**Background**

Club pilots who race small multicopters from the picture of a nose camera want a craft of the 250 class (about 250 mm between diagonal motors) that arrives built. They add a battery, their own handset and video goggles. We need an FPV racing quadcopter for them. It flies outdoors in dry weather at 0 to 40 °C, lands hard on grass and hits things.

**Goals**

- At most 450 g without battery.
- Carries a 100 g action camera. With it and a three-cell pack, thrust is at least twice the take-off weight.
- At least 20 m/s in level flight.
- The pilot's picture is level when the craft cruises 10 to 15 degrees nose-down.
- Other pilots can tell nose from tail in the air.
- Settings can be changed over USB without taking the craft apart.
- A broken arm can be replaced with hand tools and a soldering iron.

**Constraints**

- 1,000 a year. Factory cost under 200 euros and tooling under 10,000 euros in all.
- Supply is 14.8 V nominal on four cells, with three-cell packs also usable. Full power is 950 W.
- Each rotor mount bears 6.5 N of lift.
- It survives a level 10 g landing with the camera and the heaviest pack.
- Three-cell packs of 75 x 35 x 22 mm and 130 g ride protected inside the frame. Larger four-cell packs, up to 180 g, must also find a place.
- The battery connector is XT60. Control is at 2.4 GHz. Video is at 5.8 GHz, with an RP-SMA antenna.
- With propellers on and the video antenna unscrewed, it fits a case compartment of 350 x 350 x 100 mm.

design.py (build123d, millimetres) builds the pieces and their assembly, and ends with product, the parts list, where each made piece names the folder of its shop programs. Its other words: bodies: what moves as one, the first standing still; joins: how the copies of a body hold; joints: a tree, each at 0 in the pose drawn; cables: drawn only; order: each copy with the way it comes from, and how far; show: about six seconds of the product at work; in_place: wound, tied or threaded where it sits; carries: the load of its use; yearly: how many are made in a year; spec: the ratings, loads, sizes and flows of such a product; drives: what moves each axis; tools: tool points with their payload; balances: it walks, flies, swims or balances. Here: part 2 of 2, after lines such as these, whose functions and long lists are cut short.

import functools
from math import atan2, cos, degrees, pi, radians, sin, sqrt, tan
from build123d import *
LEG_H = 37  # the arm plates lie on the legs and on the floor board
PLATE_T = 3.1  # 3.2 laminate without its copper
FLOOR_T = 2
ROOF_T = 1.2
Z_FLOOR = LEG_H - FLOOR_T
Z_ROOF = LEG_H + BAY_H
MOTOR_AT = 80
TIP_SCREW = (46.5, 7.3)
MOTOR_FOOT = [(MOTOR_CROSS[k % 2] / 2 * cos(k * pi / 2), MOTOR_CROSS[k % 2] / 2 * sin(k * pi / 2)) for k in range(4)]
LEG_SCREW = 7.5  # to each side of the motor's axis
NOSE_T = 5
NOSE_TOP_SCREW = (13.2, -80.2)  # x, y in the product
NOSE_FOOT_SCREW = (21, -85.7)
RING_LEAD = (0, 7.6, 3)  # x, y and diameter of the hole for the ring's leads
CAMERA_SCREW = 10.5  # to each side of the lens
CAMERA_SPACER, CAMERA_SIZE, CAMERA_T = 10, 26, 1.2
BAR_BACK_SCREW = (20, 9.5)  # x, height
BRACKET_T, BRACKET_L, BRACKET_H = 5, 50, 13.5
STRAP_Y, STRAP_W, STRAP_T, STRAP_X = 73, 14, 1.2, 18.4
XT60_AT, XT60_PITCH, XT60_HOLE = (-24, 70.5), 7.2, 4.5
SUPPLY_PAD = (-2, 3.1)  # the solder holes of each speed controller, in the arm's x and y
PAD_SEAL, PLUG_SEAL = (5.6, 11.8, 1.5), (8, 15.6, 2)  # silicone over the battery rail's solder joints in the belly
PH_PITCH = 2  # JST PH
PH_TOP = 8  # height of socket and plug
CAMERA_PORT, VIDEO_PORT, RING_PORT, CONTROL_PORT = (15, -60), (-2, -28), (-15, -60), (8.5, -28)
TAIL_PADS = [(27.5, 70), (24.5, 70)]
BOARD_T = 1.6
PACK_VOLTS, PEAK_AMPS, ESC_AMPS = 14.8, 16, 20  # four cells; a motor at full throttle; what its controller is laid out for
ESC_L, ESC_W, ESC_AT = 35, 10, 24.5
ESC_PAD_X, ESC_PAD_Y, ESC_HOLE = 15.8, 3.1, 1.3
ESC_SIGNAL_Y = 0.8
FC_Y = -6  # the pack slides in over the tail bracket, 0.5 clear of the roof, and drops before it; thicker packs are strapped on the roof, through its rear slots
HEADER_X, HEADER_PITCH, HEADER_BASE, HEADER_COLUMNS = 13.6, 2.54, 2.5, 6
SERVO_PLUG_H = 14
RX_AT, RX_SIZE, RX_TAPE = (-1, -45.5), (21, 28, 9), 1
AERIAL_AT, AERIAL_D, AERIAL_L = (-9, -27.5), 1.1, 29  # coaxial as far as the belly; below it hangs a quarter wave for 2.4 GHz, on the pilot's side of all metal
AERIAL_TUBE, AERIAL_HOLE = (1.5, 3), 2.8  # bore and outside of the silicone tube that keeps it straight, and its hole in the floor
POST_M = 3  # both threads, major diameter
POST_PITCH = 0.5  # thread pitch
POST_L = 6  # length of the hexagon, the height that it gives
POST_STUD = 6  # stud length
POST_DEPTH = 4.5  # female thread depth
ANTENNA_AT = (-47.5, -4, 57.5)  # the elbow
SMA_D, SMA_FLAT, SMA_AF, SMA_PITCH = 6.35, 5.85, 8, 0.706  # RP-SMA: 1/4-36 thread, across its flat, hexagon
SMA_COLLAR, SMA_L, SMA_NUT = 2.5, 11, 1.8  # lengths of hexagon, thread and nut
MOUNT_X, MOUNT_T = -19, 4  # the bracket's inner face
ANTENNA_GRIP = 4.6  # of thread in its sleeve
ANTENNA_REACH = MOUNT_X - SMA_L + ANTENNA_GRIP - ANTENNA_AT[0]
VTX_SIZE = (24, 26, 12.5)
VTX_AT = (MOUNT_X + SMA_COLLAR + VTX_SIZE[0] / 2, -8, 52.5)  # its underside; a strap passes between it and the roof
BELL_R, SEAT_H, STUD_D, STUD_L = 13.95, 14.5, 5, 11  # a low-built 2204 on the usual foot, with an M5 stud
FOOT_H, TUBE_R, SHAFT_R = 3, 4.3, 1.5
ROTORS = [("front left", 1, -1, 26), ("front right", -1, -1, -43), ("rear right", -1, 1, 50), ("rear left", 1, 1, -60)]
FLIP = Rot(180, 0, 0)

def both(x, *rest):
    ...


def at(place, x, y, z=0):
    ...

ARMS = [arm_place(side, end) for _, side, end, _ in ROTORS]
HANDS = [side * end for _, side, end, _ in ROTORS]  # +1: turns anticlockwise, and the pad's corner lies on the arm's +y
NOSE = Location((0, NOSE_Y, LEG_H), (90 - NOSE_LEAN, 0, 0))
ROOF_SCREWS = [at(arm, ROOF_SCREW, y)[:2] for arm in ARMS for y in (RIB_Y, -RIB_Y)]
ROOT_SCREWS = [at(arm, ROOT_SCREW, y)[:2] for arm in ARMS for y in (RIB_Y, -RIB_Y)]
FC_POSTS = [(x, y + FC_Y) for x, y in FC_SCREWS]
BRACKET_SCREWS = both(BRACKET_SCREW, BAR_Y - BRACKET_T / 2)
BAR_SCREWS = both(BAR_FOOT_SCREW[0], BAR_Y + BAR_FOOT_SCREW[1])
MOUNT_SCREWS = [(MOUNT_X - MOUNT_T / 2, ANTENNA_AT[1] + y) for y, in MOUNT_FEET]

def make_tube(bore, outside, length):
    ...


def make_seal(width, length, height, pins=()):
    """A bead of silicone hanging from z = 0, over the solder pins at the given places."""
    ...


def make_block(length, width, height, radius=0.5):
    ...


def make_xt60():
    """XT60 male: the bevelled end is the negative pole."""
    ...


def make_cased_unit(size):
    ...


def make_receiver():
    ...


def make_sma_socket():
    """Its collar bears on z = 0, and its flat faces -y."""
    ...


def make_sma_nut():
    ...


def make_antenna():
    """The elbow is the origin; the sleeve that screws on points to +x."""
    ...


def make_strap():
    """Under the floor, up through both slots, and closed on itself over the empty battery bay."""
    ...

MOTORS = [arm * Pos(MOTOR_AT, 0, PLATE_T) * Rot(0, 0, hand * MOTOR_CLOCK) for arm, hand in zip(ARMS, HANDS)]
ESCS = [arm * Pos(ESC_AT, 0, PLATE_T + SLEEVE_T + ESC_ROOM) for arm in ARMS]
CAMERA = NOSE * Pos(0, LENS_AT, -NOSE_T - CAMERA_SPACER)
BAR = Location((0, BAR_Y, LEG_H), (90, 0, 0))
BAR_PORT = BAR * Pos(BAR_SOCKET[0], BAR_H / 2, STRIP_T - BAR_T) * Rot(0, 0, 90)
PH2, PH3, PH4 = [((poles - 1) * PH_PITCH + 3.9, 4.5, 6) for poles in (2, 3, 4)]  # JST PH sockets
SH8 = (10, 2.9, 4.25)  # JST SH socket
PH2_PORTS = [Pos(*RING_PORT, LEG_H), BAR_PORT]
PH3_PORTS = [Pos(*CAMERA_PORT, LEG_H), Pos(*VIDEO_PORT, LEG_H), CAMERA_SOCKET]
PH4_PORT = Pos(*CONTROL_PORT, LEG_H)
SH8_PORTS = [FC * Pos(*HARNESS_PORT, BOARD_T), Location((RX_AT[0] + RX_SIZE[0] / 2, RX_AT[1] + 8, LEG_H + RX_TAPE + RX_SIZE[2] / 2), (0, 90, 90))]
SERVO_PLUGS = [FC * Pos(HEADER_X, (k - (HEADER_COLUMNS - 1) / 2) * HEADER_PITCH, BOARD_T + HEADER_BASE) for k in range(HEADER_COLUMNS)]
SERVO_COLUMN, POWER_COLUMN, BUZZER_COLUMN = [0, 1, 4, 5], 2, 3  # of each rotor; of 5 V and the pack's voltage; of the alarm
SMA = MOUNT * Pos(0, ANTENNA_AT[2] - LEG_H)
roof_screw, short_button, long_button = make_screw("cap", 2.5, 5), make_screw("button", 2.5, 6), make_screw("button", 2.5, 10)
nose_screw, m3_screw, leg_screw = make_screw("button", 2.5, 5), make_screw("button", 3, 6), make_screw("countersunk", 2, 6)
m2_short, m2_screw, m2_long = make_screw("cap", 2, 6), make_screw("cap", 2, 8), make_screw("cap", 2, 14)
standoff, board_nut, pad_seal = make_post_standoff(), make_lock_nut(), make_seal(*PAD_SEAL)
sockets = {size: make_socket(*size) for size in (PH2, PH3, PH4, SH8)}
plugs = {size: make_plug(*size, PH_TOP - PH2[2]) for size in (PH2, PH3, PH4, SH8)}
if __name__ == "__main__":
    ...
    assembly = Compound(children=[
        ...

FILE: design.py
        *[place * plugs[PH3] for place in PH3_PORTS],  # Three-pole plug
        PH4_PORT * sockets[PH4],  # Four-pole socket-1
        PH4_PORT * plugs[PH4],  # Four-pole plug-1
        *[place * sockets[SH8] for place in SH8_PORTS],  # Harness socket
        *[place * plugs[SH8] for place in SH8_PORTS],  # Harness plug
        Pos(*XT60_AT, LEG_H) * make_xt60(),  # Battery plug-1
        Pos(*XT60_AT, Z_FLOOR) * make_seal(*PLUG_SEAL, (XT60_PITCH / 2, -XT60_PITCH / 2)),  # Plug seal-1
        *[arm * Pos(SUPPLY_PAD[0], 0, -FLOOR_T) * pad_seal for arm in ARMS],  # Pad seal
        Pos(0, STRAP_Y, LEG_H) * make_strap(),  # Battery strap-1
        Pos(*RX_AT, LEG_H) * make_block(RX_SIZE[0] - 3, RX_SIZE[1] - 3, RX_TAPE),  # Receiver tape-1
        Pos(*RX_AT, LEG_H + RX_TAPE) * make_receiver(),  # Receiver-1
        Pos(*AERIAL_AT, Z_FLOOR - AERIAL_L - 0.5) * make_tube(*AERIAL_TUBE, AERIAL_L + FLOOR_T + 1),  # Aerial tube-1
        Pos(*VTX_AT) * make_cased_unit(VTX_SIZE),  # Video transmitter-1
        SMA * make_sma_socket(),  # Antenna socket-1
        SMA * Pos(0, 0, MOUNT_T) * make_sma_nut(),  # Antenna nut-1
        Pos(*ANTENNA_AT) * make_antenna(),  # Antenna-1
        *[Pos(*p, Z_ROOF + ROOF_T) * roof_screw for p in ROOF_SCREWS],  # Roof screw
        *[Pos(*p, Z_ROOF + ROOF_T) * nose_screw for p in both(*NOSE_TOP_SCREW)],  # Nose screw
        *[Pos(*p, Z_FLOOR) * FLIP * long_button for p in ROOT_SCREWS],  # Root screw
        *[Pos(*p, Z_FLOOR) * FLIP * short_button for p in both(*NOSE_FOOT_SCREW) + BRACKET_SCREWS + MOUNT_SCREWS],  # Floor screw
        *[Pos(*p, Z_FLOOR) * FLIP * m2_short for p in BAR_SCREWS],  # Light foot screw
        *[BAR * Pos(*p, BRACKET_T) * m2_screw for p in both(*BAR_BACK_SCREW)],  # Light back screw
        *[arm * Pos(TIP_SCREW[0], way * TIP_SCREW[1], 0) * FLIP * m2_screw for arm in ARMS for way in (1, -1)],  # Rib screw
        *[arm * Pos(MOTOR_AT + x, 0, PLATE_T) * leg_screw for arm in ARMS for x in (-LEG_SCREW, LEG_SCREW)],  # Leg screw
        *[motor * Pos(*p, -PLATE_T) * FLIP * m3_screw for motor in MOTORS for p in MOTOR_FOOT],  # Motor screw
        *[Pos(*p, Z_FLOOR) * FLIP * m3_screw for p in FC_POSTS],  # Board screw
        *[CAMERA * Pos(*p, -CAMERA_T) * FLIP * m2_long for p in both(CAMERA_SCREW, 0)],  # Camera screw
    ])


# ---------------------------------------------------------------- leads

def lead(d, colour, *runs):
    """Each run is a place, a point in it and the way in which the lead passes there."""
    def run(place, point, way):
        heading = (Vector(at(place, *way)) - place.position).normalized()
        return ["frame", at(place, *point), [round(v, 3) for v in heading]]

    return {"d": d, "finish": f"{colour} plastic", "through": [run(*r) for r in runs]}


BODY = Location()
PIN = {"ground": -HEADER_PITCH, "5 V": 0, "signal": HEADER_PITCH}


def arm_leads(k):
    arm, esc, plug, (_, side, end, _) = ARMS[k], ESCS[k], SERVO_PLUGS[SERVO_COLUMN[k]], ROTORS[k]
    for n in (-1, 0, 1):  # the three phases, 22 AWG
        yield lead(1.6, "black", (esc, (ESC_PAD_X, n * ESC_PAD_Y, BOARD_T + 0.8), (1, 0, 0)), (esc, (ESC_L / 2 + 0.8, n * ESC_PAD_Y, BOARD_T + 0.8), (1, 0, 0)),
                   (arm, (48, n * 2.6, 8.4), (1, 0, 0)), (arm, (56, n * 1.7, PLATE_T + 1.8), (1, 0, -0.1)), (arm, (66, n * 1.7, PLATE_T + 1.7), (1, 0, 0)),
                   (arm, (71, n * 1.7, PLATE_T + 2.5), (1, 0, 0.35)))
    for way, colour in ((1, "red"), (-1, "black")):  # battery supply, 20 AWG
        yield lead(1.8, colour, (esc, (-ESC_PAD_X, way * ESC_PAD_Y, BOARD_T + 0.9), (-1, 0, 0)), (arm, (5.2, way * SUPPLY_PAD[1], 7.8), (-1, 0, 0)),
                   (arm, (SUPPLY_PAD[0], way * SUPPLY_PAD[1], 0), (0, 0, -1)))
    for way, colour, pin in ((1, "white", "signal"), (-1, "black", "ground")):  # throttle pulses
        x = HEADER_X + PIN[pin]
        past = VTX_AT[1] + end * (VTX_SIZE[1] / 2 + 3.5)  # these leads keep beside and ahead of the pack, and under the camera's strap
        across = [(BODY, (23.5 + way, end * 24, 56 + way), (0, -end, 0.3))] if side > 0 else [
            (BODY, (-21, past + end * 11, 60 + 0.6 * way), (0, -end, 0.3)), (BODY, (-10, past + 0.6 * way, 63), (1, 0, 0)), (BODY, (x - 7, past + 0.6 * way, 63.5), (1, 0, 0))]
        yield lead(1, colour, (esc, (-ESC_PAD_X, way * ESC_SIGNAL_Y, BOARD_T + 0.5), (-1, 0, 0)), (arm, (5.5, way * ESC_SIGNAL_Y, 7.6), (-1, 0, 0.1)),
                   (arm, (-2, way * ESC_SIGNAL_Y, 15), (-0.6, 0, 1)), *across,
                   (plug, (PIN[pin] + (1.5 if side > 0 else 0), end * 5.5, SERVO_PLUG_H + 3.2), (0, -end, 0)), (plug, (PIN[pin], 0, SERVO_PLUG_H), (0, 0, -1)))


def body_leads():
    rise, sink = (0, 0, 1), (0, 0, -1)
    top = SH8[2] + PH_TOP - PH2[2]
    for n, colour in enumerate(("black", "red", "white", "blue", "#2a9d9a", "green", "yellow", "yellow")):  # receiver: ground, 5 V and six channels
        x = n - 3.5
        yield lead(0.8, colour, (SH8_PORTS[0], (x, 0, top), rise), (BODY, (14, 8.5 + 0.2 * n, 58 - 0.6 * n), (1, 0, 0)), (BODY, (24.5 + 0.9 * n, 13 + 0.6 * n, 47 - 0.6 * n), (0.2, -0.3, -1)),
                   (BODY, (25 + 0.9 * n, 1, 40.5 - 0.3 * n), (0, -1, 0)), *[(BODY, (19.8, y, 45.5 - 0.85 * n), (0, -1, 0)) for y in (-20, -29)],
                   (SH8_PORTS[1], (-x, 0, top), sink))
    for n, (colour, column, pin) in enumerate((("black", POWER_COLUMN, "ground"), ("red", POWER_COLUMN, "5 V"), ("white", POWER_COLUMN, "signal"), ("white", BUZZER_COLUMN, "signal"))):
        x, plug = (n - 1.5) * PH_PITCH, SERVO_PLUGS[column]  # flight controller: its supply, the pack's voltage and the alarm
        yield lead(1, colour, (PH4_PORT, (x, 0, PH_TOP), rise), (BODY, (10.5 + 0.6 * n + 0.3 * x, FC_Y - 18, 58), (0.1, 0.8, 1)), (plug, (PIN[pin] - 1.2 + 2.4 * (n == 3), -5, SERVO_PLUG_H + 4.2), (0, 1, 0)),
                   (plug, (PIN[pin], 0, SERVO_PLUG_H), sink))
    for way, colour in ((1, "red"), (-1, "black")):
        x, (u, v, _) = way * PH_PITCH / 2, RING_LEAD
        yield lead(1, colour, (NOSE, (u + 0.55 * way, v, 0), sink), (NOSE, (u + 0.55 * way, v, -NOSE_T - 1), sink), (NOSE, (-8, v, -NOSE_T - 5 - 0.55 * way), (-1, 0, 0)),
                   (BODY, (-16.5 + x, -70, 46), (-0.1, 1, 0.4)), (PH2_PORTS[0], (x, -4.5, PH_TOP + 4.5), (0, 1, 0)), (PH2_PORTS[0], (x, 0, PH_TOP), sink))  # ring light
        yield lead(1, colour, (BAR_PORT, (x, 0, PH_TOP), rise), (BODY, (TAIL_PADS[way < 0][0] + 1, 77, 44), (-0.2, -1, -0.1)), (BODY, (*TAIL_PADS[way < 0], LEG_H), sink))  # light bar
    for n, colour in ((-1, "red"), (0, "black"), (1, "yellow")):  # 12 V, ground and video
        yield lead(1, colour, (PH3_PORTS[2], (n * PH_PITCH, 0, PH_TOP), rise), (BODY, (13 + 1.5 * n, -55 + 0.5 * n, 52 - n), (0.2, 0, -1)), (PH3_PORTS[0], (n * PH_PITCH, 0, PH_TOP), sink))  # camera
        x = VIDEO_PORT[0] + n * PH_PITCH
        yield lead(1, colour, (PH3_PORTS[1], (n * PH_PITCH, 0, PH_TOP), rise), (BODY, (x, VIDEO_PORT[1], 52), rise), (BODY, (x, VTX_AT[1] - VTX_SIZE[1] / 2, 58), (0, 1, 0)))  # video transmitter


# ---------------------------------------------------------------- product

def copies(name, *numbers):
    return [f"{name}-{n}" for n in numbers]


def of_arm(name, k, each=1):
    return copies(name, *range(each * k + 1, each * (k + 1) + 1))


def handed(k, clockwise, anticlockwise):
    return f"{anticlockwise if HANDS[k] > 0 else clockwise}-{k // 2 + 1}"


def plate_of(k):
    return handed(k, "Arm plate CW", "Arm plate CCW")


def propeller_of(k):
    return [handed(k, "Propeller CW", "Propeller CCW"), handed(k, "Dome nut left-hand", "Dome nut right-hand")]


def motor_of(k, turning):
    single = ("Motor bell", "Motor magnet ring", "Motor shaft", "Motor washer", "Motor circlip") if turning else ("Motor base", "Motor stator", "Motor windings")
    return [f"{name}-{k + 1}" for name in single] + of_arm("Motor bearing inner ring" if turning else "Motor bearing outer ring", k, 2)


def put(names, way, travel=20):
    return {"put": names, "from": [round(v, 4) for v in way], "travel": travel}


def thread(male, d, pitch, start, end):
    return {"male": male, "d": d, "pitch": pitch, "from": list(start), "to": list(end)}


def way_of(place, *way):
    return tuple(Vector(at(place, *way)) - place.position)


ABOVE, BELOW, AHEAD = (0, 0, 1), (0, 0, -1), (0, -1, 0)
NOSE_FRONT, NOSE_BACK = way_of(NOSE, 0, 0, 1), way_of(NOSE, 0, 0, -1)


def arm_steps(k):
    # The braided sleeve is slid over the motor's leads, and all leads are soldered to the controller before its own sleeve is shrunk
    n, outward = k + 1, way_of(ARMS[k], 1, 0, 0)
    return [{"group": f"controller {n}", "steps": [{"put": [f"Speed controller-{n}"]}, put([f"Shrink sleeve-{n}"], outward, 40)]},
            {"group": f"arm {n}", "steps": [
                {"put": [plate_of(k)]}, put([f"Leg-{n}"], BELOW), put(of_arm("Leg screw", k, 2), ABOVE), put([f"Rib left-{n}", f"Rib right-{n}"], ABOVE),
                put(of_arm("Rib screw", k, 2), BELOW), put(motor_of(k, False) + motor_of(k, True), ABOVE), put(of_arm("Motor screw", k, 4), BELOW, 10),
                put([f"Lead sleeve-{n}"], ABOVE), put([f"@controller {n}"], ABOVE, 40)]},
            # The supply leads drop through their holes and are soldered from the open belly, then sealed
            put([f"@arm {n}"], ABOVE, 60), put(of_arm("Root screw", k, 2), BELOW), {"put": [f"Pad seal-{n}"], "in_place": "poured"}]


RED, ALUMINIUM = "#c4202e anodised", "aluminium 6061-T6"
MOTOR = "brushless outrunner motor 2204, 2300 KV, 16 A, shaft 5, in left-hand and right-hand pairs"
CAMERA_UNIT = "board camera 26 x 26, 700 TVL CCD, 5 to 15 V, 1 W, M12 lens"
TRANSMITTER = "video transmitter 5.8 GHz, 7 to 24 V, 2 W, with RP-SMA bulkhead socket"
RECEIVER = "radio receiver 2.4 GHz, 6 channels, 5 V 0.2 W, with failsafe"
STRIP = "COB LED strip 127 x 7.6, 12 V 2 W, with JST PH socket"


def bought(name, finish, grams, material="PA6", **more):
    return {"bought": name, "finish": finish, "material": material, "grams": grams, **more}


def fastener(size):
    return {"bought": size, "finish": "blackened steel"}


FLOOR_SOCKETS = ["Battery plug-1", "Two-pole socket-1", *copies("Three-pole socket", 1, 2), "Four-pole socket-1"]
SERVO_COPIES = copies("Servo plug", *range(1, HEADER_COLUMNS + 1))

product = {
    "name": "FPV racing quadcopter, 250 class",
    "yearly": 1000,
    "pieces": {
        "Floor board": {"folder": "floor_board", "material": "FR4", "finish": "black plastic"},
        "Speed controller": {"folder": "speed_controller", "material": "FR4", "finish": "black plastic"},
        "Flight controller": {"folder": "flight_controller", "material": "FR4", "finish": "white plastic"},
        "Roof": {"folder": "roof", "material": "FR4", "finish": "#4a4c4e plastic"},
        "Arm plate CW": {"folder": "arm_plate_cw", "material": "FR4", "finish": "black plastic"},  # G10, the same glass epoxy without flame retardant
        "Arm plate CCW": {"folder": "arm_plate_ccw", "material": "FR4", "finish": "black plastic"},  # G10, the same glass epoxy without flame retardant
        "Rib left": {"folder": "rib_left", "material": ALUMINIUM, "finish": RED},
        "Rib right": {"folder": "rib_right", "material": ALUMINIUM, "finish": RED},
        "Leg": {"folder": "leg", "material": ALUMINIUM, "finish": RED},
        "Nose frame": {"folder": "nose_frame", "material": ALUMINIUM, "finish": RED},
        "Tail bracket": {"folder": "tail_bracket", "material": ALUMINIUM, "finish": RED},
        "Antenna bracket": {"folder": "antenna_bracket", "material": ALUMINIUM, "finish": "black anodised"},
        "Light housing": {"folder": "light_housing", "material": ALUMINIUM, "finish": "black anodised"},
        "Light back": {"folder": "light_back", "material": "aluminium 5052-H32", "finish": "polished aluminium"},
        "Propeller CW": {"folder": "propeller_cw", "material": "PA6-GF30", "finish": "#2e3032 plastic"},
        "Propeller CCW": {"folder": "propeller_ccw", "material": "PA6-GF30", "finish": "#2e3032 plastic"},
        "Dome nut left-hand": {"folder": "dome_nut_left", "material": ALUMINIUM, "finish": RED},
        "Dome nut right-hand": {"folder": "dome_nut_right", "material": ALUMINIUM, "finish": "polished aluminium"},
        "Motor base": bought(MOTOR, RED, 2.6, "aluminium 7075", threads=[thread(False, 3, 0.5, (*p, 0), (*p, FOOT_H)) for p in MOTOR_FOOT]),
        "Motor stator": bought(MOTOR, "steel", 5, "electrical steel"),
        "Motor windings": bought(MOTOR, "copper", 5.2, "copper"),
        "Motor bearing outer ring": bought(MOTOR, "steel", 0.3, "bearing steel"),
        "Motor bearing inner ring": bought(MOTOR, "steel", 0.15, "bearing steel"),
        "Motor shaft": bought(MOTOR, "steel", 0.9, "steel"),
        "Motor washer": bought(MOTOR, "brass", 0.02, "brass"),
        "Motor circlip": bought(MOTOR, "blackened steel", 0.08, "spring steel"),
        "Motor magnet ring": bought(MOTOR, "nickel", 6, "steel and neodymium"),
        "Motor bell": bought(MOTOR, RED, 4.3, "aluminium 7075", threads=[thread(True, STUD_D, 0.8, (0, 0, SEAT_H), (0, 0, SEAT_H + STUD_L))]),
        "Shrink sleeve": bought("heat-shrink sleeve 12 mm", "#26282a rubber", 0.5, "rubber"),
        "Lead sleeve": bought("braided sleeve 5 mm", "black fabric", 0.1, "fabric"),
        "Lead bush": bought("silicone sleeve, bore 2.3, outside 3.2", "black rubber", 0.02, "silicone"),
        "Camera": bought(CAMERA_UNIT, "black plastic", 12, "FR4, ABS and glass"),
        "Camera spacer": bought("round spacer M2 x 10, bore 2.2, outside 4, nylon", "black plastic", 0.1),
        "Ring light": bought("COB LED ring 28 x 18, white, 12 V 1.5 W", "#ecec6a plastic", 1.5, "aluminium"),
        "Light strip": bought(STRIP, "#c4e6a0 plastic", 3, "aluminium"),
        "Receiver": bought(RECEIVER, "#6c7078 plastic", 7, "ABS"),
        "Receiver tape": bought("double-sided foam tape 1 mm", "black foam", 0.1, "foam"),
        "Video transmitter": bought(TRANSMITTER, "#8e1418 plastic", 14, "FR4 in a shrink sleeve"),
        "Antenna socket": bought(TRANSMITTER, "gold", 2.5, "brass", threads=[thread(True, SMA_D, SMA_PITCH, (0, 0, 1), (0, 0, SMA_L))]),
        "Antenna nut": bought("SMA bulkhead nut 1/4-36, 8 across flats", "gold", 0.4, "brass", threads=[thread(False, SMA_D, SMA_PITCH, (0, 0, 0), (0, 0, SMA_NUT))]),
        "Aerial tube": bought("silicone tube, bore 1.5, outside 3", "black rubber", 0.2, "silicone"),
        "Antenna": bought("swivel antenna 5.8 GHz, RP-SMA", "#26282a plastic", 9, "TPE and brass",
                          threads=[thread(False, SMA_D, SMA_PITCH, (ANTENNA_REACH, 0, 0), (ANTENNA_REACH - ANTENNA_GRIP, 0, 0))]),
        "Battery plug": bought("XT60 male connector, 60 A, 100 A in bursts", "#f0b030 plastic", 3.6),
        "Plug seal": bought("neutral-cure silicone sealant", "black rubber", 0.2, "silicone"),
        "Pad seal": bought("neutral-cure silicone sealant", "black rubber", 0.1, "silicone"),
        "Battery strap": bought("hook-and-loop strap 14 x 150", "#e04860 fabric", 2, "fabric"),
        "Servo header": bought("pin header 3 x 6, pitch 2.54", "black plastic", 1.1),
        "Servo plug": bought("servo plug, 3 poles, pitch 2.54", "black plastic", 0.4),
        "Two-pole socket": bought("JST PH socket B2B-PH-K, 2 A", "white plastic", 0.15),
        "Two-pole plug": bought("JST PH plug PHR-2, 2 A", "white plastic", 0.15),
        "Three-pole socket": bought("JST PH socket B3B-PH-K, 2 A", "white plastic", 0.2),
        "Three-pole plug": bought("JST PH plug PHR-3, 2 A", "white plastic", 0.2),
        "Four-pole socket": bought("JST PH socket B4B-PH-K, 2 A", "white plastic", 0.25),
        "Four-pole plug": bought("JST PH plug PHR-4, 2 A", "white plastic", 0.25),
        "Harness socket": bought("JST SH socket BM08B-SRSS, 1 A", "white plastic", 0.15),
        "Harness plug": bought("JST SH plug SHR-08V, 1 A", "white plastic", 0.15),
        "Board standoff": bought("male-female hexagon standoff M3 x 6 + 6, 5.5 across flats, brass", "nickel", 1.41, "brass", threads=[
            thread(True, POST_M, POST_PITCH, (0, 0, -1.5 * POST_PITCH), (0, 0, -POST_STUD)), thread(False, POST_M, POST_PITCH, (0, 0, POST_L), (0, 0, POST_L - POST_DEPTH))]),
        "Board nut": fastener("ISO10511 M3"),
        # The screws in aluminium go in with medium thread locker.
        "Roof screw": fastener("ISO4762 M2.5x5"),
        "Nose screw": fastener("ISO7380 M2.5x5"),
        "Root screw": fastener("ISO7380 M2.5x10"),
        "Floor screw": fastener("ISO7380 M2.5x6"),
        "Light foot screw": fastener("ISO4762 M2x6"),
        "Light back screw": fastener("ISO4762 M2x8"),
        "Rib screw": fastener("ISO4762 M2x8"),
        "Leg screw": fastener("ISO10642 M2x6"),
        "Motor screw": fastener("ISO7380 M3x6"),
        "Board screw": fastener("ISO7380 M3x6"),
        "Camera screw": fastener("ISO4762 M2x14"),
    },
    "bodies": {"frame": ["Floor board-1"], **{f"{rotor[0]} rotor": motor_of(k, True) + propeller_of(k) for k, rotor in enumerate(ROTORS)}},
    "joins": [
        *[[f"Shrink sleeve-{k + 1}", f"Speed controller-{k + 1}", "press"] for k in range(4)],  # shrunk on by heat
        *[[f"Shrink sleeve-{k + 1}", plate_of(k), "glue"] for k in range(4)],  # by thin double-sided tape
        *[[name, "Floor board-1", "solder"] for name in FLOOR_SOCKETS],
        *[[name, "Floor board-1", "glue"] for name in ["Plug seal-1", *copies("Pad seal", 1, 2, 3, 4)]],
        *[[name, "Flight controller-1", "solder"] for name in ("Servo header-1", "Harness socket-1")],
        ["Two-pole socket-2", "Light strip-1", "solder"], ["Three-pole socket-3", "Camera-1", "solder"], ["Harness socket-2", "Receiver-1", "solder"],  # as supplied
        # Plugs hold by their sprung contacts and detents
        *[[f"{kind} plug-{n}", f"{kind} socket-{n}", "press"] for kind, count in (("Two-pole", 2), ("Three-pole", 3), ("Four-pole", 1), ("Harness", 2)) for n in range(1, count + 1)],
        *[[name, "Servo header-1", "press"] for name in SERVO_COPIES],
        ["Ring light-1", "Nose frame-1", "glue"], ["Lead bush-1", "Nose frame-1", "press"], ["Light strip-1", "Light housing-1", "glue"], ["Light back-1", "Light housing-1", "glue"],
        ["Receiver tape-1", "Floor board-1", "glue"], ["Receiver-1", "Receiver tape-1", "glue"], ["Aerial tube-1", "Floor board-1", "press"],
        ["Battery strap-1", "Floor board-1", "tie"],  # threaded through two slots and closed on itself by hook and loop
    ],
    "joints": [{"name": rotor[0], "type": "hinge", "on": "frame", "moves": f"{rotor[0]} rotor", "at": at(motor, 0, 0), "axis": [0, 0, hand]}
               for rotor, motor, hand in zip(ROTORS, MOTORS, HANDS)],
    # 2300 rpm/V gives 4.15 mN m an ampere, less 0.6 A of losses: 12 A rated, 16 A in bursts.
    # With the propeller on: 20,000 rpm and 4 N on three cells, 25,000 rpm and 6 N in bursts on four.
    "drives": [{"joint": rotor[0], "by": [f"Motor base-{k + 1}", f"Motor bell-{k + 1}"], "rated": 0.047, "peak": 0.064, "speed": 150000} for k, rotor in enumerate(ROTORS)],
    "tools": [{"on": "Roof-1", "at": [0, -20, Z_ROOF + ROOF_T], "payload_kg": 0.1}],  # an action camera, strapped through the roof's front pair of long slots
    "carries": [{"on": ["Floor board-1"], "newtons": 52}, {"on": ["Roof-1"], "newtons": 10}],  # a 10 g landing with pack and payload
    "balances": True,
    # Battery rail, 11.1 to 16.8 V, 48 A and 64 A in bursts: the pilot's own pack (not fitted) on the XT60 (60 A, 100 A in bursts), the floor's inner planes,
    # a 35 V low-ESR capacitor at each arm's root, and a 20 AWG pair to each 20 A speed controller. The pack's lead is laid under the strap, away from the propeller.
    # This rail has no fuse and no low-voltage cut-off, since either would drop the craft. The flight controller reads the pack through a divider on the floor,
    # and sounds the floor's buzzer at 3.5 V a cell.
    # Each motor: three 22 AWG leads from its controller, which senses the idle phase; no encoder and no brake.
    # Both converters hang on a 1.5 A resettable fuse.
    # 5 V rail, 0.4 A: converter on the floor, buzzer, lead to the flight controller (gyroscope, accelerometer), and on through the harness to the receiver.
    # 12 V rail, 0.6 A: converter on the floor, leads to camera, video transmitter, ring light and light bar; the video signal crosses the floor on a track.
    # On three cells this rail sags to about 9.5 V: video still runs, and the lights are dimmer.
    # Throttle: a white and black pair from the flight controller to each speed controller.
    # Stop: no button; disarming or loss of signal ends the pulses, and pulling the XT60 cuts all rails.
    "cables": [cable for k in range(4) for cable in arm_leads(k)] + list(body_leads()),
    "order": [
        {"put": ["Floor board-1"]},
        put(FLOOR_SOCKETS, ABOVE), {"put": ["Plug seal-1"], "in_place": "poured"}, put(["Aerial tube-1"], BELOW),
        *[step for n in range(1, 5) for step in (put([f"Board standoff-{n}"], ABOVE), put([f"Board screw-{n}"], BELOW))],
        {"group": "flight controller", "steps": [{"put": ["Flight controller-1"]}, put(["Servo header-1", "Harness socket-1"], ABOVE)]},
        put(["@flight controller"], ABOVE), put(copies("Board nut", 1, 2, 3, 4), ABOVE),
        {"group": "receiver", "steps": [{"put": ["Receiver-1"]}, put(["Harness socket-2"], (1, 0, 0)), put(["Harness plug-2"], (1, 0, 0)), put(["Receiver tape-1"], BELOW)]},
        put(["@receiver"], ABOVE, 45),
        *[step for k in range(4) for step in arm_steps(k)],
        put(["Two-pole plug-1", *copies("Three-pole plug", 1, 2), "Four-pole plug-1", "Harness plug-1"], ABOVE), *[put([name], ABOVE) for name in SERVO_COPIES],
        {"group": "transmitter", "steps": [
            {"put": ["Antenna bracket-1"]}, put(["Video transmitter-1", "Antenna socket-1"], (1, 0, 0)), put(["Antenna nut-1"], (-1, 0, 0))]},
        put(["@transmitter"], ABOVE, 35), put(copies("Floor screw", 5, 6), BELOW),
        {"group": "nose", "steps": [
            {"put": ["Camera-1"]}, put(["Three-pole socket-3"], NOSE_BACK), put(["Three-pole plug-3"], NOSE_BACK), put(copies("Camera spacer", 1, 2), NOSE_FRONT, 30),
            put(["Nose frame-1"], NOSE_FRONT, 30), put(copies("Camera screw", 1, 2), NOSE_BACK), put(["Lead bush-1"], NOSE_FRONT),
            put(["Ring light-1"], NOSE_FRONT)]},
        put(["@nose"], ABOVE, 45), put(copies("Floor screw", 1, 2), BELOW),
        {"group": "light bar", "steps": [
            {"put": ["Light strip-1"]}, put(["Two-pole socket-2"], AHEAD), put(["Light housing-1"], AHEAD), put(["Light back-1"], AHEAD), put(["Two-pole plug-2"], AHEAD),
            put(["Tail bracket-1"], AHEAD), put(copies("Light back screw", 1, 2), AHEAD)]},
        put(["@light bar"], ABOVE, 30), put(copies("Floor screw", 3, 4) + copies("Light foot screw", 1, 2), BELOW),
        {"put": ["Battery strap-1"], "in_place": "threaded"},
        put(["Roof-1"], ABOVE, 30), put(copies("Roof screw", *range(1, 9)) + copies("Nose screw", 1, 2), ABOVE),
        put(["Antenna-1"], (-1, 0, 0)),
        put([propeller_of(k)[0] for k in range(4)], ABOVE), put([propeller_of(k)[1] for k in range(4)], ABOVE),
    ],
    "show": [{"light": True, "seconds": 0.8},
             {"move": {rotor[0]: 360 for rotor in ROTORS}, "seconds": 1.4},
             {"move": {rotor[0]: 2160 for rotor in ROTORS}, "seconds": 2, "steady": True},
             {"move": {rotor[0]: 3960 + 720 * hand for rotor, hand in zip(ROTORS, HANDS)}, "seconds": 1.8, "steady": True}],
    "spec": {"grams": 408, "volts": PACK_VOLTS, "watts": 950,
             "loads": [{"on": f"Motor bell-{k + 1}", "newtons": 6.5, "way": [0, 0, 1], "at": at(motor, 0, 0, SEAT_H)} for k, motor in enumerate(MOTORS)]},
}
